To: Design
Subject: Carton-stacking arm, kick-off

Our dealers keep losing small packing firms that stack cartons by hand and have no room for a fenced robot. We will offer them a six-axis collaborative arm with a vacuum gripper, on its own floor stand. Plan for 4,000 a year.

It lifts closed cartons of up to 11.5 kg, kept level, at a reach of 1,300 mm. The smallest carton top is 300 x 200 mm, and the gripper must stay inside that outline. Carton tops lie 350 to 1,500 mm above the floor, up to 850 mm from the base axis. Cartons should land within 5 mm of the taught place.

The first two axes turn at 120°/s, the other four at 180°/s, each through a full turn either way unless the arm would strike itself. Full load at full reach takes up to a quarter of running time, and a stopped line may leave the arm holding there.

People work beside it: ISO 10218-1 and ISO/TS 15066 apply. If power fails, the arm must hold, and the carton must stay on while there is air.

The arm is to be IP54 and at most 40 kg, so that two people can lift it. The stand may cover 350 mm square and be anchored in concrete. Dealers must be able to hang sensors and cables on it without drilling.

Fixed interfaces:
- control box: 48 V, 615 W at most
- air: 6 bar, 8 mm hose, at most 300 l/min
- tool face: ISO 9409-1-50-4-M6, with an eight-pole M8 socket
- arm base: four M8 on a 170 mm circle, two 8 mm pins

We have our own machining, assembly, wiring and test. Regular suppliers cover sheet metal, welding, plastics and rubber, foundry, forging, extrusion, grinding, springs, electronics, coating and printed parts.

---

**What full stretch asks**

I begin at the worst pose, the arm level and straight with a full carton. I allow 12.5 kg at the tool face, of which the gripper may take about 1 kg. With links of 612.7 and 571.55 mm and a last offset of 119.85 mm, the load hangs 1,304 mm from the shoulder: 12.5 x 9.81 x 1.304 = 160 N m. The arm's own weight brings this to about 285 N m, and to about 142 at the elbow. Both totals rest on estimated link masses and need a test. The wrists have an easier life because the cartons stay level: 12.5 x 9.81 x 0.12 = 15 N m from the load.

One joint size throughout would be simplest to make. But the large gear and motor set weighs 4.1 kg and the small one 0.86. Three large sets in the wrists would add 9.7 kg at about 1.22 m, or 116 N m, and the shoulder would need 401 N m against a gear peak of 330. So I use three sizes: large for base and shoulder, medium for the elbow, small for the wrists.

Each joint is one coaxial stack: frameless motor, 101:1 strain wave gear and crossed roller bearing. At 120°/s the large motor turns at 2,020 rpm, and at 180°/s the others turn at 3,030; their limits are 2,100, 3,200 and 4,000. At 70% gear efficiency, lifting against 285 N m takes 285 / (101 x 0.7) = 4.0 N m of the shoulder motor, which can give 4.3 without end. The elbow needs 2.0 of 2.4.

The gears are tighter. Their permitted average is 216 and 108 N m. With a quarter of the time at full load and the rest empty at full reach, the cube mean is 198 and 97 N m. That leaves only 8 and 10%, on estimated masses and before acceleration.

**Holding without power**

A spring-applied disc brake would need a magnet strong enough to pull off its whole clamping force, about 370 N in the shoulder, for as long as the arm runs. I block the rotor instead. A 1 N spring lifts a pin between the three arms of a steel star, and a small solenoid keeps it down on 9 V: 9² / 72 = 1.1 W.

A rigid block would wreck the gear, so the star slips between two friction washers. In the shoulder that is 370 N x 0.22 x 2 x 24.8 mm = 4.0 N m, or 408 N m at the joint. This is above the 285 to be held. Stars may slip at 3.7 to 4.4 N m, so with the gear's friction a stop can reach 4.4 x 101 / 0.7 = 635, barely below the gear's momentary limit of 647. The elbow slips at 184 N m, with stops of up to 281 against 284, and the wrists at 70. The gears' friction must be measured before release, and the slip limits set by it. The base carries no weight, so it gets half the springs and a shim, and a stop is gentler on the carton.

**Full turns, and wires that survive them**

Wires looped outside the joints would snag people, and slip rings would add contacts on every axis. A full turn either way is little enough for loose PTFE wires to twist inside a hollow shaft. A tube fixed to the output runs through each motor, with a bore of 17 or 13 mm, and the wires are held at both sides of the joint. The tube also brings the output angle to the rear, where a second encoder reads it.

The 615 W supply means 12.8 A. Two AWG20 wires a pole carry it to the elbow, 6.4 A each on 7 A contacts. Beyond that there is one wire a pole, guarded by fuses of 8 and 6 A.

The forearm runs 137 mm beside the upper arm. That leaves 39 mm between the bare tubes when the arm folds. Folded flat, wrist 2 would sit 41 mm from the shoulder axis, inside its housing, so the elbow gets 160° each way from straight.

**Housings, tubes and seams**

At 4,000 arms a year there are 24,000 joint housings. I have them gravity die cast in A356 round sand cores, then bored and milled; billet would mostly become chips. The elbow bend needs its core in any case, since its hollow is 107 mm wide in the curve and 102 at the mouths, and no metal core would come out. The caps are moulded in ASA with 2.4 mm walls and 2° of draft.

The links are drawn 6063 tubes, 110 x 3 and 86 x 2 mm. At 285 and 142 N m they see 11 and 13 MPa, so stiffness governs. Welding would soften them, so the turned ends are bonded over 30 mm and pinned.

At each seam a spigot enters a collar and radial screws close it: twelve M5, ten M4 or eight M3. An axial bolted flange would stand out beyond the housing. A rubber band covers the screws, and at the six turning seams it seals on a slide ring.

**The stand**

With the tool down, the pad hangs 192 mm below the wrist 1 axis. To reach a top at 1,500 mm, 850 mm out, the shoulder must stand at least 746 mm high, so an arm bolted to the floor cannot do it. A 660 mm column puts the shoulder at 878 mm. A taller one would only bend more.

The column is a 90 mm extruded profile, and its slots take the dealers' brackets. At 330 N m it tilts about 1.25 mrad, or 1.6 mm at full reach. The 300 mm floor plate has anchors 250 mm apart, each pulled by about 635 / 0.354 = 1.8 kN when a power cut stops the level arm; the sideways push of an upright one has to be added.

**Feeling contact, gripping cardboard**

A four-spoke force sensor sits between the last joint and the tool face. Only an O-ring bridges the 0.3 mm gap round the tool flange, so nearly all force on the gripper passes through the spokes; its lead and hose carry a little past them.

Four 50 mm cups would lift the carton, but one cup on a flap joint bleeds the rest. I use a foam pad with 36 holes of 18 mm, each fed through a 1 mm restrictor. At 45 kPa of vacuum they pull 412 N against a weight of 113 N.

Two nozzles of 1.4 mm use about 254 l/min at 6 bar, by choked flow. The air valve is normally open, so a power cut leaves the vacuum on.

**Building and servicing it**

Each joint is built on the bench: gear and output from the front, then brake, encoders and drive board from the rear. The arm grows upward from the foot, with wires threaded and a band rolled on at each seam. Then come the caps and gripper. For service, three to six screws free a cap, and the drive board lies beneath it.

**Check against the brief**

- Payload: met at rest, with 285 / 101 = 2.8 of the motor's 4.3 N m; lifting at full stretch is to be tested. The gripper is estimated at 1.1 kg, which puts 12.6 kg at the tool face, 0.1 over my allowance, which it must shed.
- Reach: met, 1,304 mm for 1,300.
- Stacking heights: met at 850 mm out, with 132 mm of shoulder height to spare. How close to the column cartons can stand is to be tested.
- Speed: met by the motors, but missed when lifting full load at full stretch. There 615 W x 0.7 / 285 N m allows 87°/s at the shoulder at best. The elbow has only 8 N m left for acceleration. Full speed at the shoulder would take 285 x 2.09 / 0.7 = 851 W; may both joints lift more slowly there?
- Travel: met by the joints, a full turn each way on five axes and 160° at the elbow, but missed by the shoulder on this stand, where the elbow would strike the column. The control must therefore stop the shoulder 150° either way from upright. That limit isn't in the model yet; it leaves 612.7 x sin 30° - 58.5 - 62.4 = 185 mm between the elbow and the column's corners; may the column count as part of the arm? The air hose runs outside, so its freedom over that range is to be tested.
- Duty: met for holding, as above. Gear life isn't shown at 198 of 216 N m, and has to be worked out with real cycles and weighed links.
- Placing within 5 mm: to be tested. The column takes 1.6 mm of sag.
- Carton outline: met by the gripper, 140 x 260 mm, and by its lead, which bows out to 74 mm from the centre. It is missed by the air hose, which swings outside the outline higher up and could catch a taller stack beside it. A spring-loaded guide on the forearm must take up its slack: its stroke has to be worked out, and what its pull does to the force sensor must be checked.
- Power failure: missed at first, by a short drop. The brakes hold, but a joint at rest can turn up to 1.2° before the pin catches, 27 mm at full reach, and a moving one turns and slips further. To be tested. To shorten that first drop, the stars need as many arms as the pin can still enter at speed. Their number has to be worked out together with their strength, since every arm makes the star heavier and its strike on the pin harder. Whether the pad holds through the jolt has to be worked out. If the air fails, the carton drops. An air tank on the column, with a non-return valve and a pressure switch, must feed the nozzles until the arm has set it down; its size has to be worked out. Tank, new stars, hose guide and brake buttons are not in the model below yet, and hold up its release.
- ISO 10218-1 and ISO/TS 15066: missed in two points, and otherwise to be tested. At full reach and 120°/s the carton carries 43 J at 2.7 m/s, where ISO/TS 15066 allows under 3 J on any part of the body. The control must slow the arm near people; how it detects them has to be worked out. The brakes' hand releases lie under the caps, which is slow if someone is trapped. Each cap needs a sealed button over the brake's plunger, sunk so that a chance knock can't drop the arm, and to be pressed while someone bears it. How it fits has to be worked out: the elbow has only 8 mm between plunger and cap, beside the solenoid's leads.
- IP54: to be tested. Bare metal on metal would let spray creep in under the foot, so a 2 mm O-ring lies in a groove in its underside, inside the bolt circle.
- Arm mass: met by estimate, 33.5 kg of 40.
- Floor space: met by the floor plate, 300 mm square. Whether the air tank stays within the 350 mm allowed must be checked once it is sized.
- Brackets without drilling: met by the slots.
- Air: met by calculation, 254 of 300 l/min. While the nozzles run, the tank may fill with no more than the 46 l/min left.
- Supply and fixed interfaces: met. The wiring is sized for the box's 615 W. The foot has its M8 and pins on 170 mm, the tool face its M6 on 50.

design.py (build123d, millimetres) builds the pieces and their assembly, and ends with product, the parts list, where each made piece names the folder of its shop programs. Its other words: bodies: what moves as one, the first standing still; joins: how the copies of a body hold; joints: a tree, each at 0 in the pose drawn; stops: copies that meet at the end of a range; couples: gears, screws, belts and cables; followers: pushed along until they touch; springs: their two ends; order: each copy with the way it comes from, and how far; show: about six seconds of the product at work; stands: false if it is held, hung or bolted down; mounted: what a wall, door or bench holds; yearly: how many are made in a year; spec: the ratings, loads, sizes and flows of such a product; drives: what moves each axis; tools: tool points with their payload; harnesses: wires and cables with their ends, holds and runs, cut to length. Part 1 of 4:

FILE: design.py
"""Six-axis collaborative arm, 1300 mm reach, with a foam vacuum gripper, on a profile pedestal."""
import math
from functools import cache
from types import SimpleNamespace

from build123d import *


def sin(degrees):
    return math.sin(math.radians(degrees))


def cos(degrees):
    return math.cos(math.radians(degrees))


def tan(degrees):
    return math.tan(math.radians(degrees))


def polar(r, degrees):
    return r * cos(degrees), r * sin(degrees)


# ---------------------------------------------------------------- axes and pose
SHOULDER_HEIGHT = 180.7
SHOULDER_OFFSET = 176
UPPER_ARM = 612.7
ELBOW_OFFSET = 137
FOREARM = 571.55
WRIST_1_OFFSET = 174.15 - SHOULDER_OFFSET + ELBOW_OFFSET
WRIST_2_OFFSET = 119.85
FLANGE_OFFSET = 116.55
LEAN = 20
DROP = 41
GRIPPER_TURN = -27
PEDESTAL_TURN = 5
ELBOW_FOLD = 160  # each way from the straight arm

# ---------------------------------------------------------------- fits and standard parts
BEARING_FIT, CAM_FIT = 0.008, 0.025  # ground seats: k5, and r5 in the H6 bore of the wave generator
SLIP, SPIGOT_PLAY, PILOT_PLAY, TUBE_PRESS = 0.04, 0.06, 0.01, 0.03
PITCH = {2: 0.4, 3: 0.5, 4: 0.7, 5: 0.8, 6: 1, 8: 1.25, 12: 1.75}
CLEARANCE = {2: 2.4, 3: 3.4, 4: 4.5, 5: 5.5, 6: 6.6, 8: 8.5, 12: 13.5}
CAP_HEAD = {2: 3.8, 3: 5.5, 4: 7, 5: 8.5, 8: 13, 12: 18}  # ISO 4762
HEX_KEY = {2: 1.5, 3: 2.5, 4: 3, 5: 4, 6: 5, 8: 6, 12: 10}
SUNK_HEAD = 2.24  # ISO 10642, in diameters
BALL_WIDTH = 7  # 6804, 6805 and 6806
BALL_RING = 1.9
SEAL_WIDTH = 4
CIRCLIP = {20: (19, 1.2), 25: (23.9, 1.2), 30: (28.6, 1.5), 45: (42.5, 1.75)}  # DIN 471: groove and thickness

# ---------------------------------------------------------------- seams, housings and caps
SEAM_GAP = 1
BAND_GRIP = 0.3
BAND_LIP, BAND_LIP_ROOT = 0.45, -0.8  # from the end of the collar: squeezed a fifth on the slide ring
SLIDE_LIP = 0.8
SLIDE_HUB = 2.5
KEY_D, KEY_LENGTH, KEY_DEPTH = 3, 8, 4.5
CORE_DRAFT, CORE_TIP, CORE_EDGE = 2, 7, 2
BLEND_SPREAD = 0.7
BLEND_RUN = 9.35
BOSS_R = 3.5
CAP_WALL = 2.4
CAP_TAPER = 2
CAP_TILT = 5
CAP_BEAD, CAP_BEAD_HEIGHT, CAP_LIP = 1.6, 4.2, 0.6
CAP_SCALLOP_DEPTH = 6
CAP_FOOT, SPOT_FACE, SPOT_DEPTH = 6.6, 7.2, 1.5  # the cap's posts are screwed down on the housing, with the gasket squeezed a fifth
GASKET, GASKET_GAP, GASKET_WIDTH = 1.5, 1.2, 3.2

# ---------------------------------------------------------------- inside every joint
RATIO = 101  # 200 teeth in 202, the flexspline held
GEAR_SCREWS = 12
GEAR_PLATE = 4
GEAR_HUB, SEAL_LIP, SEAL_LEAD = 16, 1, 1.5  # the plate's hub, the rim that the seal stops on, the cone that its lip climbs
CLAMP, CLAMP_NIP, CLAMP_SCREWS, CLAMP_WALL = 1, 0.1, 4, 6  # the rear bearing is held both ways: it takes the wave generator's thrust, 210 N at most
BALL_SHOULDER, SHAFT_LAND = 1.2, 1.5  # behind its outer ring, and behind the circlip of its inner ring
WAVE, WAVE_HEIGHT, WAVE_ROOM = 0.4, 1.6, 1.4  # the spring under the front bearing, which floats
CORD, CORD_GROOVE, CORD_ROOM = 1, 1.5, 0.8  # an O-ring in each of the four faces round the grease, inside the screws and squeezed a fifth
PILOT, SPLINE_SPIGOT, FRONT_BOSS = 2.5, 3.5, 4  # the circular spline is centred on both sides; the front bearing stands in the dish of the wave generator
HUB_FLAT, HUB_LIP, RETAINER, RETAINER_WALL, RETAINER_PITCH = 1, 1, 2.2, 2.5, 0.5
LINING, THRUST = 0.5, 1  # the star slips between two friction washers, friction 0.22, and two keyed steel washers
STAR, STAR_TEETH, STAR_WAIST, STAR_TIP, STAR_FILLET = 1.5, 3, 0.62, 2.2, 10
DISC_PRESSED = 0.75  # of its cone: a disc spring gives its rated force
BRAKE_ANGLE, BRAKE_STROKE = 105, 2.5
PIN_D, PIN_PLAY, PIN_SHANK, PIN_HEAD_D, PIN_HEAD = 4, 0.06, 11, 8, 2.5
SPRING_D, SPRING_WIRE, SPRING_FITTED, SPRING_FREE, SPRING_COILS = 3.6, 0.25, 5, 11.5, 7  # 0.6 N with the brake on, 1 N with it free
SOLENOID_D, SOLENOID_LENGTH, SOLENOID_NOSE, SOLENOID_PITCH = 11, 20, 6, 0.5  # hot, it pulls in with 2.1 N on 48 V and holds with 2.8 N on 9 V
RING, READER, READER_GAP, READER_WIDTH, READER_SCREWS = 2, 3.2, 0.4, 18, 13
MOUNT = 2
TUBE_BALL_WIDTH, TUBE_BALL_FLANGE, HUB_COLLAR = 4, 0.8, 5  # F6702 and F6704
TUBE_BALL_GAP = 0.6  # to the rotor hub below it, and to the encoder hub above
STANDOFF = 14  # the uncut tails of the sockets clear the encoder hub by 1.8
BOARD = 1.6
NOTCH_R = 5
PEG_D, MICRO_FIT_PEG, MICRO_FIT_PEGS = 3, 4.6, 4.7  # Molex 43045: behind the mouth, and apart
WAY_WIDTH, BUS_Y, MOTOR_Y = 26, 6, -6  # the cable way beside the side port
GUARD, TIE_POST, TIE_POST_HEIGHT, GUARD_GAP = (-11, 3), (5, 11), STANDOFF, 1  # from and to in y: two tabs of the mounting plate
CONTACT_AMPS = {18: 8.5, 20: 7, 22: 6}  # Micro-Fit, by the gauge of the wire
MAIN_BUS = SimpleNamespace(amps=12.8, pins=8, awg=20, d=4, nets="+48V GND - PE BUS_A BUS_B +48V GND")
FOREARM_BUS = SimpleNamespace(amps=8, pins=6, awg=18, d=3.6, nets="+48V GND - PE BUS_A BUS_B")
WRIST_BUS = SimpleNamespace(amps=6, pins=6, awg=22, d=2.8, nets=FOREARM_BUS.nets)


def joint_size(**given):
    """One size of joint. Its z runs from the output to the cap, its x into the side port, from where the two axes cross."""
    s = type("JointSize", (), given)
    s.given = given
    s.r = s.d / 2
    s.inner = s.r - s.wall
    s.neck = s.port - s.band
    s.flange_face = -(s.mouth + SEAM_GAP + s.band)
    s.flange_top = 1 - s.mouth
    s.pilot = s.gear_ring / 2 + 1
    s.front_z = s.flange_top + FRONT_BOSS - BALL_WIDTH
    s.wave_z = s.front_z - WAVE_ROOM
    s.front_seal_z = s.wave_z - 0.2 - SEAL_WIDTH
    s.cam_z = s.flange_top + FRONT_BOSS + 1.5
    s.race_z = s.flange_top + s.spline_width
    s.brim_z = s.race_z + 1 + s.race_width
    s.plate_z = s.brim_z + s.brim
    s.seat = s.plate_z + GEAR_PLATE
    s.rear_z = s.seat - GEAR_HUB - CLAMP_NIP
    s.rear_top = s.rear_z + BALL_WIDTH
    s.flange_ring, s.brim_ring = s.gear_ring - 2 * CORD, s.race_d + 2 * CORD
    s.spline_ring_z = s.race_z + SPLINE_SPIGOT / 2
    s.stack_z = s.seat + 1 + s.overhang
    s.stack_top = s.stack_z + s.stack
    s.star_z = s.stack_top + s.overhang + 3
    s.clip_z = s.star_z + STAR + LINING + THRUST
    s.thrust_z = s.star_z - LINING - THRUST
    s.disc_rise = (1 - DISC_PRESSED) * (s.disc_free - s.disc)
    s.disc_z = s.thrust_z + 0.2 - 2 * (s.discs * s.disc + s.disc_rise)
    s.ring_z = s.clip_z + CIRCLIP[s.star_seat][1] + s.clip_land
    s.mount_z = s.ring_z + RING + READER_GAP + READER
    s.mount_top = s.mount_z + MOUNT
    s.tube_ball_top = s.mount_top + TUBE_BALL_FLANGE
    s.hub_top = s.tube_ball_top - TUBE_BALL_WIDTH - TUBE_BALL_GAP
    s.hub_thread = s.hub_top - s.ring_z - RING
    s.nose_z = s.tube_ball_top + TUBE_BALL_GAP
    s.upper_ring_z = s.mount_top + READER + READER_GAP
    s.tube_top = s.upper_ring_z + RING + HUB_COLLAR - HUB_LIP
    s.tube_z = s.flange_face - s.flange_boss + 1.5
    s.board_z = s.mount_top + STANDOFF
    s.board_r = s.inner - 0.7
    s.post_r = s.inner - 4.5
    s.cap_screw_r = s.inner - BOSS_R
    s.star_r = s.post_r - 4.5
    s.pin_r = s.star_r + 2
    s.pin_z = s.star_z - 0.7 - PIN_HEAD
    s.spring_z = s.pin_z - PIN_SHANK - SPRING_FITTED
    s.floor = s.pin_z - 0.5
    s.way_x = s.post_r - 4
    s.throat = s.spigot / 2 - 2
    return s


# "rated" is the lesser of the gear's permitted average torque and the motor's lasting torque at 70% efficiency.
# The full load at full reach asks 285 N m of the shoulder and 142 of the elbow. The gears turn under that for part of a cycle, and bear it at rest;
# motors, leads, plugs and tracks hold it without end, with "phase_amps".
# A brake slips between 1.2 times the joint's greatest load and, with the gear's friction added, the gear's momentary limit: 647, 284 and 147 N m.
LARGE = joint_size(  # base and shoulder
    name="Large", d=150,
    mouth=80, port=SHOULDER_OFFSET - 80 - SEAM_GAP, band=13.5, band_wall=1.5,
    rim=54, slant=18, crown=88, crown_edge=10, scallop=10, cap_angles=(30, 90, 150, 210, 270, 330),
    wall=4.5, spigot=138, screw=5, screws=12, seam_screw=14, gear_screw=40, output_screw=30, flange_boss=3,
    gear=32, gear_d=142, gear_circle=132, spline_d=110, spline_width=14, spline_circle=100, teeth_d=81.3, brim=4,
    race_d=116, race_width=24, gear_ring=86, shaft=30, shaft_bore=22, cam_bore=32, ball_d=42, track=28, seal_d=37,
    stator=115, stack=25, overhang=6.5, stator_bore=87, stator_rim=2.8, rotor_bore=72, slots=24, hub_fit=0.06,
    star_seat=45, star_ring=54, star_root=7.5, clip_land=3.8, ring_bore=36, ring_d=64, tube=20, tube_bore=17, tube_ball=27,
    post_angles=(60, 120, 240, 300), reader_angle=180, corner=8.5,
    disc_d=71.5, disc=0.7, disc_free=2.1, disc_force=185, discs=2,  # the star is tested to slip at 3.7 to 4.4 N m; in the base, with single discs
    motor="4.3 N m at 21.5 A lasting, 12 N m peak, 48 V, 2100 rpm", rated=216, peak=330, speed=120, phase_amps=20, bus={"J1": MAIN_BUS, "J2": MAIN_BUS},
    phase_wire=12, phase_pitch=3.2, leads={"motor": 74, "brake": 33, "motor encoder": 79, "output encoder": 69, "J1": 24, "J2": 16},
    grams=dict(stator=549, windings=372, rotor=367, flexspline=250, spline=440, cam=390, outer=850, inner=860, disc=13))
MEDIUM = joint_size(  # elbow
    name="Medium", d=117, mouth=61, port=ELBOW_OFFSET - 61 - SEAM_GAP, band=12, band_wall=1.5,
    rim=39, slant=21, crown=66, crown_edge=9, scallop=8, cap_angles=(60, 150, 210, 300),
    wall=4, spigot=106, screw=4, screws=10, seam_screw=12, gear_screw=35, output_screw=25, flange_boss=3.5,
    gear=25, gear_d=110, gear_circle=102, spline_d=85, spline_width=10, spline_circle=77, teeth_d=63.5, brim=3,
    race_d=90, race_width=20, gear_ring=66, shaft=25, shaft_bore=19, cam_bore=27, ball_d=37, track=24, seal_d=32,
    stator=85, stack=23, overhang=5.5, stator_bore=63, stator_rim=2.2, rotor_bore=51, slots=18, hub_fit=0.05,
    star_seat=30, star_ring=36, star_root=6.2, clip_land=2.5, ring_bore=27, ring_d=49, tube=15, tube_bore=13, tube_ball=21,
    post_angles=(30, 120, 240, 330), reader_angle=270, corner=6.5,
    disc_d=46.5, disc=0.6, disc_free=1.4, disc_force=125, discs=2,  # slips at 1.7 to 1.95 N m
    motor="2.4 N m at 18.5 A lasting, 6.7 N m peak, 48 V, 3200 rpm", rated=108, peak=150, speed=180, phase_amps=15.5, bus={"J2": MAIN_BUS, "J1": FOREARM_BUS},
    phase_wire=14, phase_pitch=2.7, leads={"motor": 66, "brake": 24, "motor encoder": 69, "output encoder": 64, "J1": 20, "J2": 16},
    grams=dict(stator=291, windings=170, rotor=191, flexspline=115, spline=185, cam=165, outer=410, inner=410, disc=5))
SMALL = joint_size(  # wrists 1 and 3
    name="Small", d=91, mouth=55, port=WRIST_2_OFFSET - 55 - SEAM_GAP, band=9, band_wall=1.2,
    rim=31, slant=21, crown=55, crown_edge=8, scallop=6.6, cap_angles=(60, 180, 300),
    wall=3.5, spigot=80, screw=3, screws=8, seam_screw=10, gear_screw=30, output_screw=20, flange_boss=5,
    gear=20, gear_d=84, gear_circle=78, spline_d=70, spline_width=7.5, spline_circle=62, teeth_d=50.8, brim=3,
    race_d=68, race_width=16.5, gear_ring=54, shaft=20, shaft_bore=16, cam_bore=22, ball_d=32, track=19, seal_d=27,
    stator=60, stack=10, overhang=4.5, stator_bore=43, stator_rim=1.8, rotor_bore=33, slots=18, hub_fit=0.04,
    star_seat=25, star_ring=32, star_root=6, clip_land=1.8, ring_bore=23, ring_d=39, tube=15, tube_bore=13, tube_ball=21,
    post_angles=(30, 150, 210, 330), reader_angle=255, corner=5.5,
    disc_d=39.6, disc=0.5, disc_free=1.3, disc_force=110, discs=1,  # slips at 0.6 to 0.8 N m
    motor="0.5 N m at 5.5 A lasting, 1.4 N m peak, 48 V, 4000 rpm", rated=35, peak=54, speed=180, phase_amps=5.5, bus={"J2": FOREARM_BUS, "J1": WRIST_BUS},
    phase_wire=20, phase_pitch=2, leads={"motor": 84, "brake": 19, "motor encoder": 59, "output encoder": 54, "J1": 13, "J2": 13},
    grams=dict(stator=68, windings=72, rotor=54, flexspline=62, spline=105, cam=75, outer=215, inner=205, disc=3))
SMALL_LONG = joint_size(**{**SMALL.given, "port": WRIST_1_OFFSET - SMALL.mouth - SEAM_GAP})  # wrist 2

# ---------------------------------------------------------------- tubes and elbow bend
UPPER_TUBE_D, FOREARM_TUBE_D = 110, 86
TUBE_WALL, TUBE_LAP, TUBE_BOND = {UPPER_TUBE_D: 3, FOREARM_TUBE_D: 2}, 30, 0.15
TUBE_ENDS = {  # joint size, tube, length outside, length of the plain rim
    "Shoulder flare": (LARGE, UPPER_TUBE_D, 27, 5), "Upper tube end": (MEDIUM, UPPER_TUBE_D, 5.7, 2),
    "Forearm flare": (MEDIUM, FOREARM_TUBE_D, 24, 3), "Forearm tube end": (SMALL, FOREARM_TUBE_D, 5.7, 2)}
TUBE_PIN, TUBE_PIN_LENGTH, TUBE_PIN_AT, TUBE_PIN_ANGLE = 4, 6, 12, 90  # flush, behind the upper tube and under the forearm: it clocks each end
BEND_RADIUS = 62
BEND_WALL = 5

# ---------------------------------------------------------------- foot and pedestal
FOOT_D, FOOT_RIM, FOOT_CONE = 190, 23, 76
FOOT_HEIGHT = SHOULDER_HEIGHT - LARGE.mouth - SEAM_GAP
FOOT_CIRCLE, FOOT_BOLT, FOOT_PAD, FOOT_POCKET_R = 170, 8, 24, 8.5
FOOT_BORE, FOOT_THROAT, FOOT_DOWEL = 136, 120, 8
FOOT_SEAL, FOOT_SEAL_GROOVE, FOOT_SEAL_ROOM = (145, 2), (144.2, 149.8), 1.6  # an O-ring in the underside, inside the bolts and squeezed a fifth
EARTH_R, EARTH_Z, EARTH_ANGLES = 54, 64, {"earth": 70, "screen": 290, "bond": 125}  # a screw for each ring terminal, on a ledge in the foot
CLIP_ANGLE, CLIP_WIDTH, CLIP_BAND, CLIP_REACH = 180, 10, 1.2, 10  # on the same ledge: it keeps the base's twist out of the splices
GLAND, GLAND_PITCH, GLAND_Z, GLAND_FACE, GLAND_ANGLE = 16, 1.5, 12, 94, 135
BASE_CABLE_D = 10
TOP_PLATE = 25
COLUMN, COLUMN_PITCH, COLUMN_SLOT, COLUMN_SCREW = 90, 45, 10, 12
COLUMN_LENGTH = 660
FLOOR_PLATE, FLOOR_THICK, ANCHOR_PITCH, ANCHOR_HOLE = 300, 12, 250, 14
PEDESTAL = FLOOR_THICK + COLUMN_LENGTH + TOP_PLATE

# ---------------------------------------------------------------- tool end; z from the tool face toward the wrist
TOOL_D, TOOL_BOSS_HEIGHT = 90, 6.5
TOOL_LENGTH = FLANGE_OFFSET - SMALL.mouth - SEAM_GAP
TOOL_BOSS, TOOL_CIRCLE, TOOL_RECESS, TOOL_SCREW, TOOL_PIN = 63, 50, 31.5, 6, 6  # ISO 9409-1-50-4-M6
TOOL_FLANGE, TOOL_NECK, TOOL_BORE = 19, 59, 75
SENSOR, SENSOR_HUB, SENSOR_RIM, SENSOR_SPOKE, SENSOR_CORNER = 9, 36, 60, 10, 2.2  # 140 microstrain at 10 N m; the gauges bear 210 N m, more than brake or gear of a wrist pass
SENSOR_CIRCLE, SENSOR_RIM_CIRCLE = 25, 67
TOOL_BOARD_D, TOOL_POST_R, TOOL_STANDOFF, TOOL_POST_ANGLES = 74, 33, 5, (45, 145, 305)
SENSOR_TOP = TOOL_FLANGE + SENSOR
TOOL_BOARD_Z = SENSOR_TOP + TOOL_STANDOFF
TOOL_GAP, TOOL_SEAL, TOOL_SEAL_GROOVE, SENSOR_DOWEL = 0.3, (56, 2), (56.4, 14.2, 16.8), 5  # groove: diameter, lower and upper side
GAUGE_R, GAUGE_HOLE = (SENSOR_HUB + SENSOR_RIM) / 4, 7
SOCKET, SOCKET_Z, SOCKET_PLUG = 8, 41, 17  # M8 x 1, eight poles, IEC 61076-2-104

# ---------------------------------------------------------------- gripper; z from the tool face, y along the pad
UNIT_WIDTH, UNIT_LENGTH, UNIT_CORNER = 90, 96, 8
ADAPTER, DECK_Z = 6, -47
ADAPTER_PLAY = 0.12  # of its spigot, so that spigot and pin enter the tool flange together
UNIT_SCREWS = (74, 80)
SLEEVE, SLEEVE_WALL, INSERT_FLANGE = 8, 1.2, (9, 1)  # the four long screws are tightened on metal
NOSE_WIDTH, NOSE_END, NOSE_TOP, NOSE_EDGE = 88, -116, -8, 9
VENT, VENT_PITCH, WINDOW_PITCH, WINDOW_Z = (4.6, 10), 6, 24, -28  # three vents to a window
BEZEL, BEZEL_HEIGHT, BEZEL_WALL = (50, 17), 1.5, 2  # a raised frame round both windows
NOSE_SEAMS = ((-100, 0.6, 0.4), (-60, 3, 0.8))  # y, width and depth: round the end of the nose, and at its root
UNIT_WALL = 2.5
PAD_Y = -20
PAD, PAD_CORNER, PAD_THICK = (120, 240), 24, 8
PAD_HOLE, PAD_PITCH, PAD_HOLES, RESTRICTOR = 18, 24, (4, 9), 1  # 410 N at the 45% vacuum that a carton allows
CHAMBER, CHAMBER_CORNER, CHAMBER_DEPTH, CHAMBER_WALL, CHAMBER_EDGE = (128, 248), 28, 17, 3, 4
SUCTION_PLATE, PAD_NOTCH = 2, 8
SUCTION_Z = DECK_Z - CHAMBER_DEPTH - GASKET_GAP - SUCTION_PLATE
SUCTION_SCREWS = [(x, y) for x in (-57, 57) for y in (-84, -28, 28, 84)] + [(x, y) for x in (-24, 24) for y in (-117, 117)]
BUMPER, BUMPER_HEIGHT, BUMPER_LIP = 6, 22, 2
BLOCK, BLOCK_Y = (48, 36, 34), -24
JET_PITCH, JET_Z, JET_BORE, JET_FIT, JET_THROAT, NOZZLE_LENGTH = 18, 17, 10, 0.03, 1.4, 12
DIFFUSER_SEAT, DIFFUSER_LENGTH, BLOCK_SCREWS, VALVE_SCREWS = 15, 45, 38, ((18, 11), (-18, -11))
VALVE, VALVE_INLET_X, VALVE_LENGTH = (44, 22, 32), 10, 54
G_EIGHTH, G_EIGHTH_PITCH = 9.73, 0.907  # G1/8, ISO 228
FITTING_AXIS, FITTING_REACH, FITTING_TURN = 15, 23.5, 45
SWITCH, SWITCH_AT = (19, 28, 34), (35, 10)
SWITCH_STEM, SWITCH_SCREW = 6, (-5, -9)
HOSE_D = 8

ON = (Align.CENTER, Align.CENTER, Align.MIN)
UNDER = (Align.CENTER, Align.CENTER, Align.MAX)
FLIP = Rot(180, 0, 0)


# ================================================================ sketches, holes and patterns that many pieces use
def rounded(points, plane=Plane.XY):
    """A closed outline through (x, y) or (x, y, corner radius)."""
    with BuildSketch(plane) as sketch:
        with BuildLine():
            Polyline([p[:2] for p in points], close=True)
        make_face()
        for p in points:
            if len(p) > 2:
                fillet(sketch.vertices().sort_by_distance((p[0], p[1], 0))[0], p[2])
    return sketch.sketch


def half_section(points):
    """The half section of a round piece, through (radius, z)."""
    return rounded(points, Plane.XZ)


def ring_section(bore, outside, z0, z1):
    return half_section([(bore / 2, z0), (outside / 2, z0), (outside / 2, z1), (bore / 2, z1)])


def hole(places, d, depth, **more):
    """Drilled holes, each entering against the z of its place. More: tap and tap_depth, pitch, ream, countersink."""
    return SimpleNamespace(places=list(places), d=round(d, 2), depth=depth, more=more)


def tapped(places, m, engaged, pitch=None):
    p = pitch or PITCH[m]
    return hole(places, m - p, engaged + 4 * p, tap=m, tap_depth=engaged + 2 * p, **({"pitch": p} if pitch else {}))


def reamed(places, d, depth, **more):
    return hole(places, round(20 * d) / 20 - 0.15, depth, ream=d, **more)


def sunk(places, m, depth):
    return hole(places, CLEARANCE[m], depth, countersink=SUNK_HEAD * m)


def drilled(holes):
    """The metal that a list of holes takes away."""
    bodies = []
    for h in holes:
        r = h.more.get("ream", h.d) / 2
        wall = [(r, 0.3)]
        if "tap" in h.more:
            wall = [(h.more["tap"] / 2, 0.3), (h.more["tap"] / 2, -h.more["tap_depth"]), (r, -h.more["tap_depth"])]
        if "countersink" in h.more:
            wall[:1] = [(h.more["countersink"] / 2 + 0.3, 0.3), (wall[0][0], wall[0][0] - h.more["countersink"] / 2)]
        with BuildPart() as drill:
            revolve(half_section([(0, 0.3), *wall, (r, -h.depth), (0, -h.depth - 0.3 * h.d)]), Axis.Z)
        bodies += [place * drill.part for place in h.places]
    return bodies


def around(r, z, angles):
    return [Rot(0, 0, a) * Pos(r, 0, z) for a in angles]


def spaced(count, first=0.0):
    return [(k + first) * 360 / count for k in range(count)]


def radial(r, z, angles):
    return [place * Rot(0, 90, 0) for place in around(r, z, angles)]


def grid(dx, dy, z):
    return [Pos(i * dx / 2, j * dy / 2, z) for i, j in ((1, 1), (-1, 1), (-1, -1), (1, -1))]


def flipped(places):
    return [place * FLIP for place in places]


def tongue(r, half, angle, z=0.0):
    """A radial strip that ends round about radius r and runs outward."""
    with BuildSketch(Plane.XY.offset(z).rotated((0, 0, angle))) as sketch:
        SlotCenterPoint((r + 8, 0), (r, 0), 2 * half)
    return sketch.sketch


def scalloped(r, bosses, boss_r, corner):
    """A disc that gives way to round bosses at (radius, angle), blended into its rim with the corner radius."""
    with BuildSketch() as disc:
        with BuildLine():
            ends = []
            for at, a in sorted(bosses, key=lambda boss: boss[1]):
                spread = math.degrees(math.acos(((r - corner) ** 2 + at ** 2 - (boss_r + corner) ** 2) / (2 * (r - corner) * at)))
                rim = [polar(r, a + turn) for turn in (-spread, spread)]
                flank = [(Vector(polar(at, a)) * corner + Vector(polar(r - corner, a + turn)) * boss_r) / (boss_r + corner) for turn in (-spread, spread)]
                RadiusArc(rim[0], flank[0], -corner)
                ThreePointArc(flank[0], polar(at - boss_r, a), flank[1])
                RadiusArc(flank[1], rim[1], -corner)
                ends += rim
            for start, stop in zip(ends[1::2], ends[2::2] + ends[:1]):
                RadiusArc(start, stop, -r)
        make_face()
    return disc.sketch


def sharp_corners(sketch):
    def sharp(v):
        first, second = [e % t for e in sketch.edges() for t in (0, 1) if (e @ t - v.center()).length < 0.001]
        return first.cross(second).length > 0.1

    return [v for v in sketch.vertices() if sharp(v)]


# A seam's z = 0 is the end of the collar, which lies below it; the spigot comes from above.
def seam_screws(s, r=None, z=0.0):
    return radial(r or s.r - s.band_wall, z - s.band / 2, spaced(s.screws, 0.25))


def collar_holes(s, seam):
    return [sunk([seam * p for p in seam_screws(s)], s.screw, s.r - s.spigot / 2)]


def spigot_holes(s, z=0.0):
    engaged = s.seam_screw - (s.r - s.band_wall - s.spigot / 2) + (1.5 if s is LARGE else 0)
    return [tapped(seam_screws(s, s.spigot / 2, z), s.screw, engaged), reamed(radial(s.spigot / 2, z - s.band / 2, [0]), KEY_D, KEY_DEPTH + 1)]


def key_notch_depth(s):
    return s.band / 2 + KEY_D / 2 + 0.3


def collar_cuts(s, seam):
    """What is machined from a collar: its end, the seat of the band, the bore with its lead-in, and the notch for the key."""
    bore, seat = s.spigot / 2, s.r - s.band_wall
    with BuildPart() as cuts:
        revolve(half_section([(0, 3), (0, -s.band), (bore, -s.band), (bore, -0.3), (bore + 0.3, 0), (seat, 0), (seat, -s.band), (s.r + 1, -s.band), (s.r + 1, 3)]), Axis.Z)
        with Locations((bore, 0, 1)):
            Box(16, KEY_D + 0.1, key_notch_depth(s) + 1, align=UNDER)
    return seam * cuts.part


# ================================================================ joint housing
def port_seam(s):
    return Plane((s.port, 0, 0), (0, 0, 1), (1, 0, 0)).location


def rim_plane(s, above=0.0):
    return Plane((0, 0, s.rim), (cos(s.slant), 0, sin(s.slant)), (-sin(s.slant), 0, cos(s.slant))).offset(above)


def saddle(s, start):
    """The side port, lofted from its circle at x = start onto the barrel: tight above and below, broad at the flanks."""
    rails = []
    for a in spaced(48, 0.5):
        out = sin(a) ** 2 / math.hypot(sin(a), BLEND_SPREAD * cos(a))
        side = math.copysign(math.sqrt(1 - out * out), cos(a))
        y, z = s.r * cos(a), s.r * sin(a)
        foot = Vector((s.r - 0.1) * out, (s.r - 0.1) * side, z * (1 + 0.16 * cos(a) ** 2) + 2 * sin(a))
        rails.append((Vector(start, y, z), Vector(s.r * (1 - cos(a) * side) / out, y, z), foot))

    def loop(points):
        return Wire([Edge.make_spline(points, periodic=True, parameters=list(range(len(points) + 1)))])

    sections = [loop([p * (1 - t) ** 2 + q * 2 * t * (1 - t) + r * t * t for p, q, r in rails]) for t in (0, 0.2, 0.4, 0.6, 0.8, 1)]
    buried = loop([Vector(-0.3 * s.r, 0.8 * foot.Y, foot.Z) for _, _, foot in rails])
    return Solid(Shell([Face(sections[0]), *Shell.make_loft(sections).faces(), *Shell.make_loft([sections[-1], buried], True).faces(), Face(buried)]))


def housing_skin(s, stock=0.0):
    """The outside, with that much stock on its three ends."""
    start = min(s.neck, s.r + BLEND_RUN)
    with BuildPart() as skin:
        with Locations((0, 0, -s.mouth - stock)):
            Cylinder(s.r, 3 * s.r, rotation=(0, 0, 180), align=ON)
        add(saddle(s, start))
        extrude(skin.faces().sort_by(Axis.X)[-1], s.port + stock - start)
        split(bisect_by=rim_plane(s, stock), keep=Keep.BOTTOM)
    return skin.part


def stator_lip(s):
    return s.stator / 2 - s.stator_rim + 0.5


def gear_thread(s):
    return s.gear_screw - s.race_width - s.brim - GEAR_PLATE


def rear_pockets(s):
    """Floor and outline of each level under the cap: round the cap's bosses, round the posts too, and the well for the motor's leads"""
    bosses = [(s.cap_screw_r, a) for a in s.cap_angles]
    with BuildSketch() as well:
        with Locations((s.way_x - 12, 0)):
            RectangleRounded(28, round(0.7 * s.inner), s.corner)
    posts = [(s.post_r, a) for a in s.post_angles]
    return [(s.mount_z, scalloped(s.inner, bosses, BOSS_R, s.corner)), (s.floor, scalloped(s.inner, bosses + posts, BOSS_R, s.corner)), (s.stack_top + 1, well.sketch)]


def port_room(s):
    """What the core leaves of the side port: a hollow down to the barrel, and the window through which the plugs pass"""
    deep = s.neck - math.sqrt(s.r ** 2 - (s.throat - CORE_TIP) ** 2)
    sill, head = -6, min(s.board_z + 14, s.throat - 4)
    with BuildPart() as room:
        with Locations(port_seam(s) * Pos(0, 0, -s.band)):
            Cone(s.throat - deep * tan(CORE_DRAFT), s.throat, deep, align=UNDER)
        Cylinder(s.r, s.d, rotation=(0, 0, 180), mode=Mode.SUBTRACT)
        fillet([edge for edge in room.edges() if edge.bounding_box().max.X < s.neck - 0.1], CORE_EDGE)
        with BuildSketch(Plane(port_seam(s)).offset(s.way_x + 1 - s.port)):
            with Locations(((sill + head) / 2, 0)):
                RectangleRounded(head - sill, WAY_WIDTH - 4, 6.5)
        extrude(amount=s.r - s.way_x, taper=-CORE_DRAFT)
    return room.part


def cap_screws(s):
    """For each screw of a cap: its angle, the z of its seat, the z of the spot face on the housing, and its length."""
    screws = []
    for a in s.cap_angles:
        x = s.cap_screw_r * cos(a)
        seat, spot = s.crown + x * tan(CAP_TILT) - CAP_SCALLOP_DEPTH, s.rim + x * tan(s.slant) - SPOT_DEPTH
        screws.append((a, seat, spot, 5 * math.ceil((seat - spot + 4.5) / 5)))
    return screws


def spot_faces(s):
    return [around(s.cap_screw_r, spot, [a])[0] for a, _, spot, _ in cap_screws(s)]


def housing_holes(s):
    return [tapped(flipped(around(s.gear_circle / 2, s.seat, spaced(GEAR_SCREWS))), s.screw, gear_thread(s)),
            tapped(around(s.post_r, s.mount_z, s.post_angles), 3, 6),
            *[tapped(around(s.cap_screw_r, spot, [a]), 3, math.ceil(length - seat + spot)) for a, seat, spot, length in cap_screws(s)],
            reamed(around(s.pin_r, s.floor, [BRAKE_ANGLE]), PIN_D, s.floor - 0.1 - s.spring_z, countersink=PIN_D + 1),
            *collar_holes(s, port_seam(s))]


def make_housing(s):
    gear, stator, lip = s.gear_d / 2, s.stator / 2, stator_lip(s)
    with BuildPart() as housing:
        add(housing_skin(s))
        revolve(half_section([(0, -s.mouth), (gear + 0.3, -s.mouth), (gear, 0.3 - s.mouth), (gear, s.seat), (stator, s.seat), (stator, s.stack_top),
                              (lip, s.stack_top), (lip, s.floor), (0, s.floor)]), Axis.Z, mode=Mode.SUBTRACT)
        for floor, outline in rear_pockets(s):
            extrude(Pos(0, 0, floor) * outline, s.d, dir=(0, 0, 1), mode=Mode.SUBTRACT)
        add(collar_cuts(s, port_seam(s)), mode=Mode.SUBTRACT)
        add(port_room(s), mode=Mode.SUBTRACT)
        with Locations(*spot_faces(s)):
            Cylinder(SPOT_FACE / 2, 4, align=ON, mode=Mode.SUBTRACT)
        add(drilled(housing_holes(s)), mode=Mode.SUBTRACT)
    return housing.part


# ================================================================ cap, gasket, band and slide ring
def cap_dome(s, inset):
    low = s.rim - s.r * tan(s.slant) - 5
    with BuildPart() as dome:
        with Locations((0, 0, low)):
            Cone(s.r + 0.2 - inset, s.r + 0.2 - inset - 100 * tan(CAP_TAPER), 100, align=ON)
        split(bisect_by=Plane(Pos(0, 0, s.crown - inset) * Rot(0, -CAP_TILT, 0)), keep=Keep.BOTTOM)
        fillet(dome.faces().sort_by(Axis.Z)[-1].edges(), s.crown_edge - inset)
    return dome.part


@cache
def cap_skin(s):
    """The cap's outside: dome, bead and the scallops for the screws."""
    with BuildPart() as skin:
        with BuildSketch(rim_plane(s, -CAP_LIP)):
            with Locations((-CAP_LIP * tan(s.slant), 0)):
                Ellipse((s.r + CAP_BEAD) / cos(s.slant), s.r + CAP_BEAD)
        extrude(amount=CAP_BEAD_HEIGHT + CAP_LIP, dir=(0, 0, 1))
        fillet(skin.faces().sort_by(Axis.Z)[-1].edges(), 2.2)
        add(cap_dome(s, 0))
        split(bisect_by=rim_plane(s, -CAP_LIP))
        for a, seat, _, _ in cap_screws(s):
            extrude(tongue(s.cap_screw_r, s.scallop / 2, a, seat), 12, taper=-4, mode=Mode.SUBTRACT)
    return skin.part


def cap_feet(s):
    """The ends of the posts pass inside the gasket and stand square on the housing's spot faces"""
    with BuildPart() as feet:
        with Locations(*spot_faces(s)):
            Cone(CAP_FOOT / 2, CAP_FOOT / 2 + 0.1, 5, align=ON)
    return feet.part


@cache
def cap_room(s):
    """The cap's inside, round the posts of its screws, and the rebate that takes the housing's rim"""
    with BuildPart() as room:
        add(cap_dome(s, CAP_WALL))
        for a, seat, spot, _ in cap_screws(s):
            extrude(tongue(s.cap_screw_r, BOSS_R, a, spot - 3), seat - spot + 2, taper=-0.6, mode=Mode.SUBTRACT)
            extrude(tongue(s.cap_screw_r, s.scallop / 2 + 1.6, a, seat - CAP_WALL), 14, taper=-4, mode=Mode.SUBTRACT)
        with BuildSketch(rim_plane(s, GASKET_GAP)):
            with Locations((GASKET_GAP * tan(s.slant), 0)):
                Ellipse((s.r + 0.4) / cos(s.slant), s.r + 0.4)
        extrude(amount=6, dir=(0, 0, -1))
        add(cap_feet(s), mode=Mode.SUBTRACT)
        for a, seat, spot, _ in cap_screws(s):
            with Locations(*around(s.cap_screw_r, seat, [a])):
                Cone(1.7 + (seat - spot + 1) * tan(0.6), 1.7, seat - spot + 1, align=UNDER)
    return room.part


def make_cap(s):
    with BuildPart() as cap:
        add(cap_skin(s))
        add(cap_feet(s))
        add(cap_room(s), mode=Mode.SUBTRACT)
    return cap.part


def make_cap_gasket(s):
    """Self-adhesive, stuck into the rebate of the cap"""
    stretch = 1 / cos(s.slant)
    with BuildPart() as gasket:
        with BuildSketch():
            Ellipse(s.r * stretch, s.r)
            Ellipse((s.r - GASKET_WIDTH) * stretch, s.r - GASKET_WIDTH, mode=Mode.SUBTRACT)
        extrude(amount=GASKET)
    return gasket.part


def make_band(s):
    bore = s.r - s.band_wall - BAND_GRIP
    with BuildPart() as band:
        revolve(half_section([(bore, -s.band), (s.r + 0.2, -s.band, 0.5), (s.r + 0.2, BAND_LIP_ROOT), (s.r - 0.15, BAND_LIP), (s.r - 0.65, BAND_LIP), (bore, BAND_LIP_ROOT)]), Axis.Z)
    return band.part


def make_slide_ring(s):
    """Its hub centres it in the housing, and the collar of the next link keeps it there."""
    bore, hub = s.spigot / 2 + 0.25, s.gear_d / 2 + 0.05
    with BuildPart() as ring:
        revolve(half_section([(bore + 0.1, -SLIDE_LIP), (s.r - 0.1, -SLIDE_LIP), (s.r - 0.1, 0), (hub, 0), (hub, SLIDE_HUB - 0.4), (hub - 0.4, SLIDE_HUB), (bore, SLIDE_HUB)]), Axis.Z)
    return ring.part


# ================================================================ gear, output and shaft
def cord_groove(bore):
    """Inner and outer diameter of the groove for an O-ring of that bore in a face."""
    return bore + CORD - CORD_GROOVE, bore + CORD + CORD_GROOVE


def clip_groove(shaft, z):
    """For a circlip that lies on z: diameter, lower and upper side."""
    d, thickness = CIRCLIP[shaft]
    return d, z - 0.1, z + thickness


def pilot_top(s):
    return s.flange_top - 0.8


def spline_face(s):
    """It stands just clear of the flange's pilot, so that the screws clamp the skirt."""
    return pilot_top(s) + 0.1


def output_flange_profile(s):
    """Spigot, the pilot of the circular spline, and the seats of bearing, seal and cable tube run true to each other."""
    r, pilot, ball, seal, tube = (s.spigot - SPIGOT_PLAY) / 2, s.pilot - PILOT_PLAY / 2, (s.ball_d + PILOT_PLAY) / 2, s.seal_d / 2, (s.tube - PILOT_PLAY - TUBE_PRESS) / 2
    face, rim, top, boss = s.flange_face, s.flange_top - PILOT, pilot_top(s), s.flange_top + FRONT_BOSS
    end, mouth = face - s.flange_boss, s.tube_bore / 2
    return [(tube + 3, end), (tube + 3 + s.flange_boss, face), (r - 0.6, face), (r, face + 0.6), (r, rim - 0.5), (r - 0.5, rim), (pilot, rim), (pilot, top - 0.3), (pilot - 0.3, top),
            (ball + 2, top), (ball + 2, boss), (ball + 0.4, boss), (ball, boss - 0.4), (ball, s.wave_z), (seal + 0.2, s.wave_z), (seal, s.wave_z - 0.4), (seal, s.front_seal_z),
            (tube + 0.2, s.front_seal_z), (tube, s.front_seal_z - 0.4), (tube, s.tube_z), (mouth, s.tube_z), (mouth, end, 1.2)]


def output_screws(s, z):
    return flipped(around(s.spline_circle / 2, z, spaced(s.screws, 0.75)))


def output_seat(s):
    return s.flange_face + s.screw + 0.5


def make_output_flange(s):
    with BuildPart() as flange:
        revolve(half_section(output_flange_profile(s)), Axis.Z)
        revolve(ring_section(*cord_groove(s.flange_ring), spline_face(s) - CORD_ROOM, spline_face(s)), Axis.Z, mode=Mode.SUBTRACT)
        with Locations(*output_screws(s, s.flange_face)):
            CounterBoreHole(CLEARANCE[s.screw] / 2, s.screw, output_seat(s) - s.flange_face)
        add(drilled(spigot_holes(s, -s.mouth - SEAM_GAP)), mode=Mode.SUBTRACT)
    return flange.part


def gear_screws(s, z):
    return around(s.gear_circle / 2, z, spaced(GEAR_SCREWS))


def gear_plate_profile(s):
    r, ball, seal, end = (s.gear_d - SLIP) / 2, (s.ball_d + 2 * PILOT_PLAY) / 2, s.seal_d / 2, s.seat - GEAR_HUB
    throat, hub, relief, mouth = s.track / 2 + 2, s.ball_d / 2 + CLAMP_WALL, s.ball_d / 2 - BALL_SHOULDER, s.seat - SEAL_LIP - SEAL_WIDTH - 1
    return [(ball + 0.4, end), (hub - 0.3, end), (hub, end + 0.3), (hub, s.plate_z, 2), (r - 0.3, s.plate_z), (r, s.plate_z + 0.3), (r, s.seat - 0.5), (r - 0.5, s.seat),
            (throat + 0.3, s.seat), (throat, s.seat - 0.3), (throat, s.seat - SEAL_LIP), (seal, s.seat - SEAL_LIP), (seal, mouth + 0.6), (seal + 0.3, mouth),
            (relief, mouth), (relief, s.rear_top), (ball, s.rear_top), (ball, end + 0.4)]


def clamp_screws(s, z):
    return flipped(around((s.ball_d + CLAMP_WALL) / 2, z, spaced(CLAMP_SCREWS, 0.5)))


def gear_plate_holes(s):
    return [hole(flipped(gear_screws(s, s.plate_z)), CLEARANCE[s.screw], GEAR_PLATE + 1), tapped(clamp_screws(s, s.seat - GEAR_HUB), 3, 7)]


def make_gear_plate(s):
    with BuildPart() as plate:
        revolve(half_section(gear_plate_profile(s)), Axis.Z)
        revolve(ring_section(*cord_groove(s.brim_ring), s.plate_z, s.plate_z + CORD_ROOM), Axis.Z, mode=Mode.SUBTRACT)
        add(drilled(gear_plate_holes(s)), mode=Mode.SUBTRACT)
    return plate.part


def make_bearing_clamp(s):
    """It presses the outer ring of the rear bearing, which stands just proud of the gear plate's hub, onto its shoulder."""
    with BuildPart() as clamp:
        with BuildSketch():
            Circle(s.ball_d / 2 + CLAMP_WALL + 0.5)
            Circle(s.ball_d / 2 - 1.5, mode=Mode.SUBTRACT)
        extrude(amount=CLAMP)
        with Locations(*clamp_screws(s, 0)):
            Hole(CLEARANCE[3] / 2)
    return clamp.part


def make_flexspline(s):
    r, cup, clamp, skin = (s.gear_d - SLIP) / 2, s.teeth_d / 2 - 0.1, s.race_d / 2 + 0.5, s.plate_z - 1
    with BuildPart() as hat:
        revolve(half_section([(cup - 0.6, s.flange_top + 0.5), (cup, s.flange_top + 0.5), (cup, skin - 0.6), (clamp, skin - 0.6), (clamp, s.brim_z), (r, s.brim_z),
                              (r, s.plate_z), (clamp, s.plate_z), (clamp, skin), (cup - 0.6, skin)]), Axis.Z)
        with Locations(*gear_screws(s, s.plate_z)):
            Hole(CLEARANCE[s.screw] / 2)
    return hat.part


def make_circular_spline(s):
    """Its spigot enters the output bearing, and its skirt takes the pilot of the flange."""
    bore, r, spigot, low, high = s.teeth_d / 2, s.spline_d / 2, s.pilot - PILOT_PLAY / 2, s.flange_top - PILOT, s.race_z + SPLINE_SPIGOT
    with BuildPart() as spline:
        revolve(half_section([(bore, spline_face(s)), (s.pilot, spline_face(s)), (s.pilot, low + 0.4), (s.pilot + 0.4, low), (r, low), (r, s.race_z), (spigot, s.race_z),
                              (spigot, high - 0.3), (spigot - 0.3, high), (bore + 0.7, high), (bore, s.race_z)]), Axis.Z)
        revolve(ring_section(2 * (s.pilot - CORD_ROOM), s.spline_d, s.spline_ring_z - CORD_GROOVE / 2, s.spline_ring_z + CORD_GROOVE / 2), Axis.Z, mode=Mode.SUBTRACT)
        with Locations(*output_screws(s, low)):
            Hole(CLEARANCE[s.screw] / 2)
    return spline.part


def cam_top(s):
    return s.cam_z + s.spline_width - 1


def make_wave_generator(s):
    bore, r, dish, low, high, top = s.cam_bore / 2, s.teeth_d / 2 - 0.8, s.ball_d / 2 + 3, s.flange_top + 0.5, s.race_z - 0.5, cam_top(s)
    with BuildPart() as cam:
        revolve(half_section([(bore, s.cam_z), (dish, s.cam_z), (dish, low), (r - 4, low), (r - 4, low + 1), (r - 1, low + 1), (r - 1, low), (r, low), (r, high), (r - 1, high), (r - 1, high - 1),
                              (r - 3, high - 1), (r - 3, high), (dish, top), (bore + 0.4, top), (bore, top - 0.4)]), Axis.Z)
    return cam.part


def race(s, gap):
    """The vee of the crossed rollers, from below."""
    r, middle, roller = s.race_d / 2 + gap, s.race_z + s.race_width / 2, s.screw - 1.5
    return [(r, middle - roller), (r + roller, middle), (r, middle + roller)]


def make_outer_race(s):
    r, bore, low = (s.gear_d - SLIP) / 2, s.race_d / 2 + 0.03, s.race_z + 1
    with BuildPart() as ring:
        revolve(half_section([(bore, s.brim_z), (r - 0.4, s.brim_z), (r, s.brim_z - 0.4), (r, low), (bore, low), *race(s, 0.03)]), Axis.Z)
        revolve(ring_section(*cord_groove(s.brim_ring), s.brim_z - CORD_ROOM, s.brim_z), Axis.Z, mode=Mode.SUBTRACT)
        with Locations(*gear_screws(s, s.brim_z)):
            Hole(CLEARANCE[s.screw] / 2)
    return ring.part


def make_inner_race(s):
    r, bore, top = s.race_d / 2 - 0.03, s.pilot, s.brim_z - 1
    with BuildPart() as ring:
        revolve(half_section([(r, top), (bore, top), (bore, s.race_z + 0.8), (bore + 0.3, s.race_z), (r, s.race_z), *race(s, -0.03)]), Axis.Z)
        with Locations(*output_screws(s, s.race_z)):
            Hole(s.screw / 2, 2.5 * s.screw)
    return ring.part


def hub_z(s):
    return s.stack_z - 2


def motor_shaft_profile(s):
    """Each seal climbs a cone onto a track of its own, over which the bearing passes freely."""
    r, bore, cam, track, seat = (s.shaft + BEARING_FIT) / 2, s.shaft_bore / 2, (s.cam_bore + CAM_FIT) / 2, s.track / 2, (s.track - SEAL_LEAD + s.hub_fit) / 2
    end, front, land, top = s.front_seal_z + 0.6, s.front_z + BALL_WIDTH, clip_groove(s.shaft, s.rear_top)[2] + SHAFT_LAND, s.stack_top
    return [(bore, end), (seat, end), (track, end + SEAL_LEAD), (track, s.front_z - 0.5), (r, s.front_z + 0.5), (r, front), (cam - 0.3, front), (cam, front + 0.6), (cam, cam_top(s)),
            (r + BALL_RING, cam_top(s)), (r + BALL_RING, s.rear_z), (r, s.rear_z), (r, land), (track, land + 1), (track, s.seat + 1), (seat, s.seat + 1 + SEAL_LEAD),
            (seat, top - 1), (seat - 0.3, top), (bore, top)]


def make_motor_shaft(s):
    d, low, high = clip_groove(s.shaft, s.rear_top)
    with BuildPart() as shaft:
        revolve(half_section(motor_shaft_profile(s)), Axis.Z)
        revolve(ring_section(d, s.shaft + 2, low, high), Axis.Z, mode=Mode.SUBTRACT)
    return shaft.part


def cable_tube_profile(s):
    bore, r = s.tube_bore / 2, (s.tube - PILOT_PLAY) / 2
    return [(bore, s.tube_z), (r - 0.4, s.tube_z), (r, s.tube_z + 0.6), (r, s.tube_top - 0.6), (r - 0.4, s.tube_top), (bore, s.tube_top)]


def make_cable_tube(s):
    with BuildPart() as tube:
        revolve(half_section(cable_tube_profile(s)), Axis.Z)
    return tube.part


def make_wave_spring(s):
    rise = (WAVE_HEIGHT - WAVE) / 2
    rims = [Edge.make_spline([(*polar(s.ball_d / 2 - inset, a), rise * (1 + cos(3 * a))) for a in spaced(36)], periodic=True) for inset in (2.6, 0.2)]
    with BuildPart() as spring:
        extrude(Face.make_surface_from_curves(*rims), WAVE, dir=(0, 0, 1))
    return spring.part

# ================================================================ motor and brake
def make_stator(s):
    with BuildPart() as stack:
        revolve(ring_section(s.stator_bore, s.stator - SLIP, s.stack_z, s.stack_top), Axis.Z)
        with Locations((0, 0, s.stack_z)):
            with PolarLocations(s.stator_bore / 2, s.slots, 180 / s.slots):
                Box(3, 1.5, s.stack, align=ON, mode=Mode.SUBTRACT)
        inside, outside = s.stator_bore / 2 + 1, s.stator / 2 - s.stator_rim - 0.4
        for z, way in ((s.stack_z, -1), (s.stack_top, 1)):  # the ends of the coils
            with BuildSketch(Plane.XY.offset(z)):
                with PolarLocations((inside + outside) / 2, s.slots):
                    Rectangle(outside - inside, 2 * inside * tan(180 / s.slots) - 1.8)
            extrude(amount=way * s.overhang)
    return stack.part


def make_rotor(s):
    with BuildPart() as rotor:
        revolve(ring_section(s.rotor_bore, s.stator_bore - 1.2, s.stack_z, s.stack_top), Axis.Z)
        chamfer(rotor.edges().filter_by(GeomType.CIRCLE).sort_by(SortBy.RADIUS)[:2], 0.4)
    return rotor.part


def rotor_hub_profile(s):
    """Shrunk on at 165 C, up to the end of the shaft, before the magnets are bonded; 60 K of warming leaves two thirds of the grip, seven times the motor's peak torque.
    The seat of the encoder ring ends in the thread of its retainer."""
    bore, lip, r, seat, ring = (s.track - SEAL_LEAD) / 2, s.shaft_bore / 2, (s.rotor_bore - SLIP) / 2, s.star_seat / 2, s.ring_bore / 2
    return [(bore + 0.25, hub_z(s)), (r + 1.5, hub_z(s)), (r + 1.5, s.stack_z), (r, s.stack_z), (r, s.stack_top), (seat + 3.5, s.disc_z), (seat, s.disc_z),
            (seat, s.ring_z - 0.3), (seat - 0.3, s.ring_z), (ring, s.ring_z), (ring, s.hub_top - 0.3), (ring - 0.3, s.hub_top), (lip, s.hub_top), (lip, s.stack_top),
            (bore, s.stack_top), (bore, hub_z(s) + 0.5)]


def two_flats(d, z, height):
    """What is milled from both sides of a round piece."""
    with BuildPart() as cuts:
        with Locations(*around(d / 2 - HUB_FLAT, z, spaced(2))):
            Box(3, d, height, align=(Align.MIN, Align.CENTER, Align.MIN))
    return cuts.part


def flats_z(s):
    return s.thrust_z - 0.5


def make_rotor_hub(s):
    d, low, high = clip_groove(s.star_seat, s.clip_z)
    with BuildPart() as hub:
        revolve(half_section(rotor_hub_profile(s)), Axis.Z)
        revolve(ring_section(d, s.star_seat + 2, low, high), Axis.Z, mode=Mode.SUBTRACT)
        add(two_flats(s.star_seat, flats_z(s), s.d), mode=Mode.SUBTRACT)
    return hub.part


def make_brake_star(s):
    """A narrow ring and three arms of even strength, which spring back from a strike on the pin at top speed."""
    ring = s.star_ring / 2
    flank = [(ring - 2, s.star_root / 2), ((ring + 2 * s.star_r) / 3, STAR_WAIST * s.star_root / 2), (s.star_r, STAR_TIP / 2)]
    with BuildPart() as star:
        with BuildSketch() as outline:
            Circle(ring)
            with PolarLocations(0, STAR_TEETH):
                Polygon(*[(x, -y) for x, y in flank], *flank[::-1], align=None)
            fillet([v for v in outline.vertices() if v.center().length < ring + 0.1], STAR_FILLET)
            fillet([v for v in outline.vertices() if v.center().length > s.star_r], 0.8)
            Circle(s.star_seat / 2 + 0.1, mode=Mode.SUBTRACT)
        extrude(amount=STAR)
    return star.part


def make_thrust_washer(s):
    with BuildPart() as washer:
        with BuildSketch():
            Circle(s.star_ring / 2 + 0.5)
            with BuildSketch(mode=Mode.SUBTRACT):
                Circle(s.star_seat / 2 + 0.1)
                Rectangle(s.star_seat - 2 * HUB_FLAT + 0.1, s.star_ring, mode=Mode.INTERSECT)
        extrude(amount=THRUST)
    return washer.part


def make_disc_spring(s):
    """As pressed between hub and star, its bore low."""
    bore, r = s.star_seat / 2 + 0.25, s.disc_d / 2
    with BuildPart() as disc:
        revolve(half_section([(bore, 0), (r, s.disc_rise), (r, s.disc_rise + s.disc), (bore, s.disc)]), Axis.Z)
    return disc.part


def make_circlip(shaft):
    groove, thickness = CIRCLIP[shaft]
    with BuildPart() as clip:
        with BuildSketch():
            with Locations((-0.5, 0)):
                Circle(groove / 2 + 3)
            with Locations(*[(math.sqrt((groove / 2 + 1.9) ** 2 - y * y), y) for y in (-3.6, 3.6)]):
                Circle(2.2)
                Circle(1, mode=Mode.SUBTRACT)
            Circle(groove / 2, mode=Mode.SUBTRACT)
            with Locations((groove / 2, 0)):
                Rectangle(12, 3.2, mode=Mode.SUBTRACT)
        extrude(amount=thickness)
    return clip.part


def brake_pin_profile():
    r, head = (PIN_D - PIN_PLAY) / 2, PIN_HEAD_D / 2
    return [(0, -PIN_SHANK), (r - 0.2, -PIN_SHANK), (r, 0.6 - PIN_SHANK), (r, 0), (head, 0), (head, PIN_HEAD - 0.3), (head - 0.3, PIN_HEAD), (0, PIN_HEAD)]


def make_brake_pin():
    with BuildPart() as pin:
        revolve(half_section(brake_pin_profile()), Axis.Z)
    return pin.part


def make_brake_spring():
    with BuildPart() as spring:
        revolve(ring_section(SPRING_D - 2 * SPRING_WIRE, SPRING_D, 0, SPRING_FITTED), Axis.Z)
    return spring.part


def make_solenoid():
    r, nose, top = SOLENOID_D / 2, SOLENOID_NOSE / 2, 14 + BRAKE_STROKE
    with BuildPart() as case:
        revolve(half_section([(1.3, -3), (nose, -3), (nose, 0), (r, 0), (r, SOLENOID_LENGTH), (1.3, SOLENOID_LENGTH), (1.3, top), (2.55, top), (2.55, 6), (1.3, 6)]), Axis.Z)
    return case.part


def push_rod(s):
    return s.mount_top - s.pin_z - PIN_HEAD


def make_plunger(s):
    """Its lower end bears on the head of the pin; its upper end is the button that frees the brake by hand."""
    with BuildPart() as plunger:
        revolve(half_section([(0, -push_rod(s)), (1.25, -push_rod(s), 0.5), (1.25, 6), (2.5, 6), (2.5, 14), (1.25, 14),
                              (1.25, SOLENOID_LENGTH + 1), (0, SOLENOID_LENGTH + 1)]), Axis.Z)
    return plunger.part


# ================================================================ encoders, mounting plate and drive board
def make_encoder_ring(s):
    with BuildPart() as ring:
        revolve(ring_section(s.ring_bore + 2 * PILOT_PLAY, s.ring_d, 0, RING), Axis.Z)
        chamfer(ring.edges().filter_by(GeomType.CIRCLE).sort_by(SortBy.RADIUS)[:2], 0.3)
    return ring.part


def retainer_profile(s):
    bore, r = s.ring_bore / 2, s.ring_bore / 2 + RETAINER_WALL
    return [(bore, 0), (r - 0.3, 0), (r, 0.3), (r, RETAINER - 0.3), (r - 0.3, RETAINER), (bore, RETAINER)]


def make_retainer(s):
    """The ring nut that holds the motor's encoder ring; without both, the brake comes off."""
    with BuildPart() as nut:
        revolve(half_section(retainer_profile(s)), Axis.Z)
        add(two_flats(s.ring_bore + 2 * RETAINER_WALL, 0, RETAINER), mode=Mode.SUBTRACT)
    return nut.part


def reader_screws(s, z):
    return [Rot(0, 0, s.reader_angle) * Pos(s.ring_d / 2 + 2.5, y, z) for y in (-READER_SCREWS / 2, READER_SCREWS / 2)]


def reader_edge(s):
    return s.ring_d / 2 + 5.5


def make_read_head(s, screw_hole):
    with BuildPart() as head:
        with BuildSketch(Plane.XY.rotated((0, 0, s.reader_angle))):
            with Locations((reader_edge(s) - 6, 0)):
                RectangleRounded(12, READER_WIDTH, 1.5)
            Circle(s.ring_d / 2 - 5, mode=Mode.SUBTRACT)
        extrude(amount=READER)
        with Locations(*reader_screws(s, READER)):
            Hole(screw_hole / 2)
    return head.part


def encoder_hub_profile(s):
    """Its lip rests on the end of the cable tube, which sets the gap of the read head; its nose keeps the tube's bearing in the mounting plate."""
    bore, lip, seat, low, shoulder, top = s.tube / 2, s.tube_bore / 2, s.ring_bore / 2, s.upper_ring_z, s.upper_ring_z + RING, s.tube_top + HUB_LIP
    return [(bore + 0.3, s.nose_z), (bore + 1, s.nose_z), (bore + 1, low), (seat - 0.3, low), (seat, low + 0.3), (seat, shoulder), (seat + 2, shoulder), (seat + 2, top),
            (lip + 0.5, top), (lip, top - 0.5), (lip, s.tube_top), (bore, s.tube_top), (bore, s.nose_z + 0.3)]


def hub_screw(s, r):
    return radial(r, s.upper_ring_z + RING + HUB_COLLAR / 2 - 0.2, [200 if s.name == "Small" else 180])[0]


def encoder_hub_holes(s):
    wall = (s.ring_bore - s.tube) / 2 + 2
    return [tapped([hub_screw(s, s.tube / 2 + wall)], 3, wall + 0.5)]


def make_encoder_hub(s):
    with BuildPart() as hub:
        revolve(half_section(encoder_hub_profile(s)), Axis.Z)
        add(drilled(encoder_hub_holes(s)), mode=Mode.SUBTRACT)
    return hub.part


def make_flanged_ring(s):
    """The outer ring of the tube's bearing, from the face of its flange, which lies on the mounting plate and keeps it off the rotor hub."""
    bore, r, top = s.tube / 2 + 1.05, s.tube_ball / 2, TUBE_BALL_WIDTH - TUBE_BALL_FLANGE
    with BuildPart() as ring:
        revolve(half_section([(bore, -TUBE_BALL_FLANGE), (r + 1, -TUBE_BALL_FLANGE), (r + 1, 0), (r, 0), (r, top - 0.3), (r - 0.3, top), (bore, top),
                              *ball_track(bore, top - TUBE_BALL_WIDTH / 2)[::-1]]), Axis.Z)
    return ring.part


def deck_outline(s, notches=()):
    """A disc that passes the cap's bosses and leaves ways for the cables: the outline of mounting plate and drive board."""
    with BuildSketch() as deck:
        add(scalloped(s.board_r, [(s.cap_screw_r, a) for a in s.cap_angles], NOTCH_R, s.corner - 1))
        for r, half, a in [(s.post_r, 6, s.reader_angle), *notches]:
            add(tongue(r, half, a), mode=Mode.SUBTRACT)
        with Locations((s.way_x + 10, 0)):
            RectangleRounded(20, WAY_WIDTH, 2, mode=Mode.SUBTRACT)
        fillet(sharp_corners(deck.sketch), 1)
    return deck.sketch


def mounting_plate_holes(s):
    return [tapped(around(s.pin_r, MOUNT, [BRAKE_ANGLE]), SOLENOID_NOSE, 3, SOLENOID_PITCH), reamed([Pos(0, 0, MOUNT)], s.tube_ball - 2 * PILOT_PLAY, MOUNT + 2)]


def guard_root(s):
    """Where the bend of the guard begins."""
    return s.star_r + GUARD_GAP - MOUNT


def plate_tabs(s):
    """From and to in y, and the height from the plate's middle: the guard, which keeps the wires off the brake star, and the post that the bus is tied to."""
    return [(*GUARD, s.star_z - 1 - s.mount_z - MOUNT / 2), (*TIE_POST, TIE_POST_HEIGHT + MOUNT / 2)]
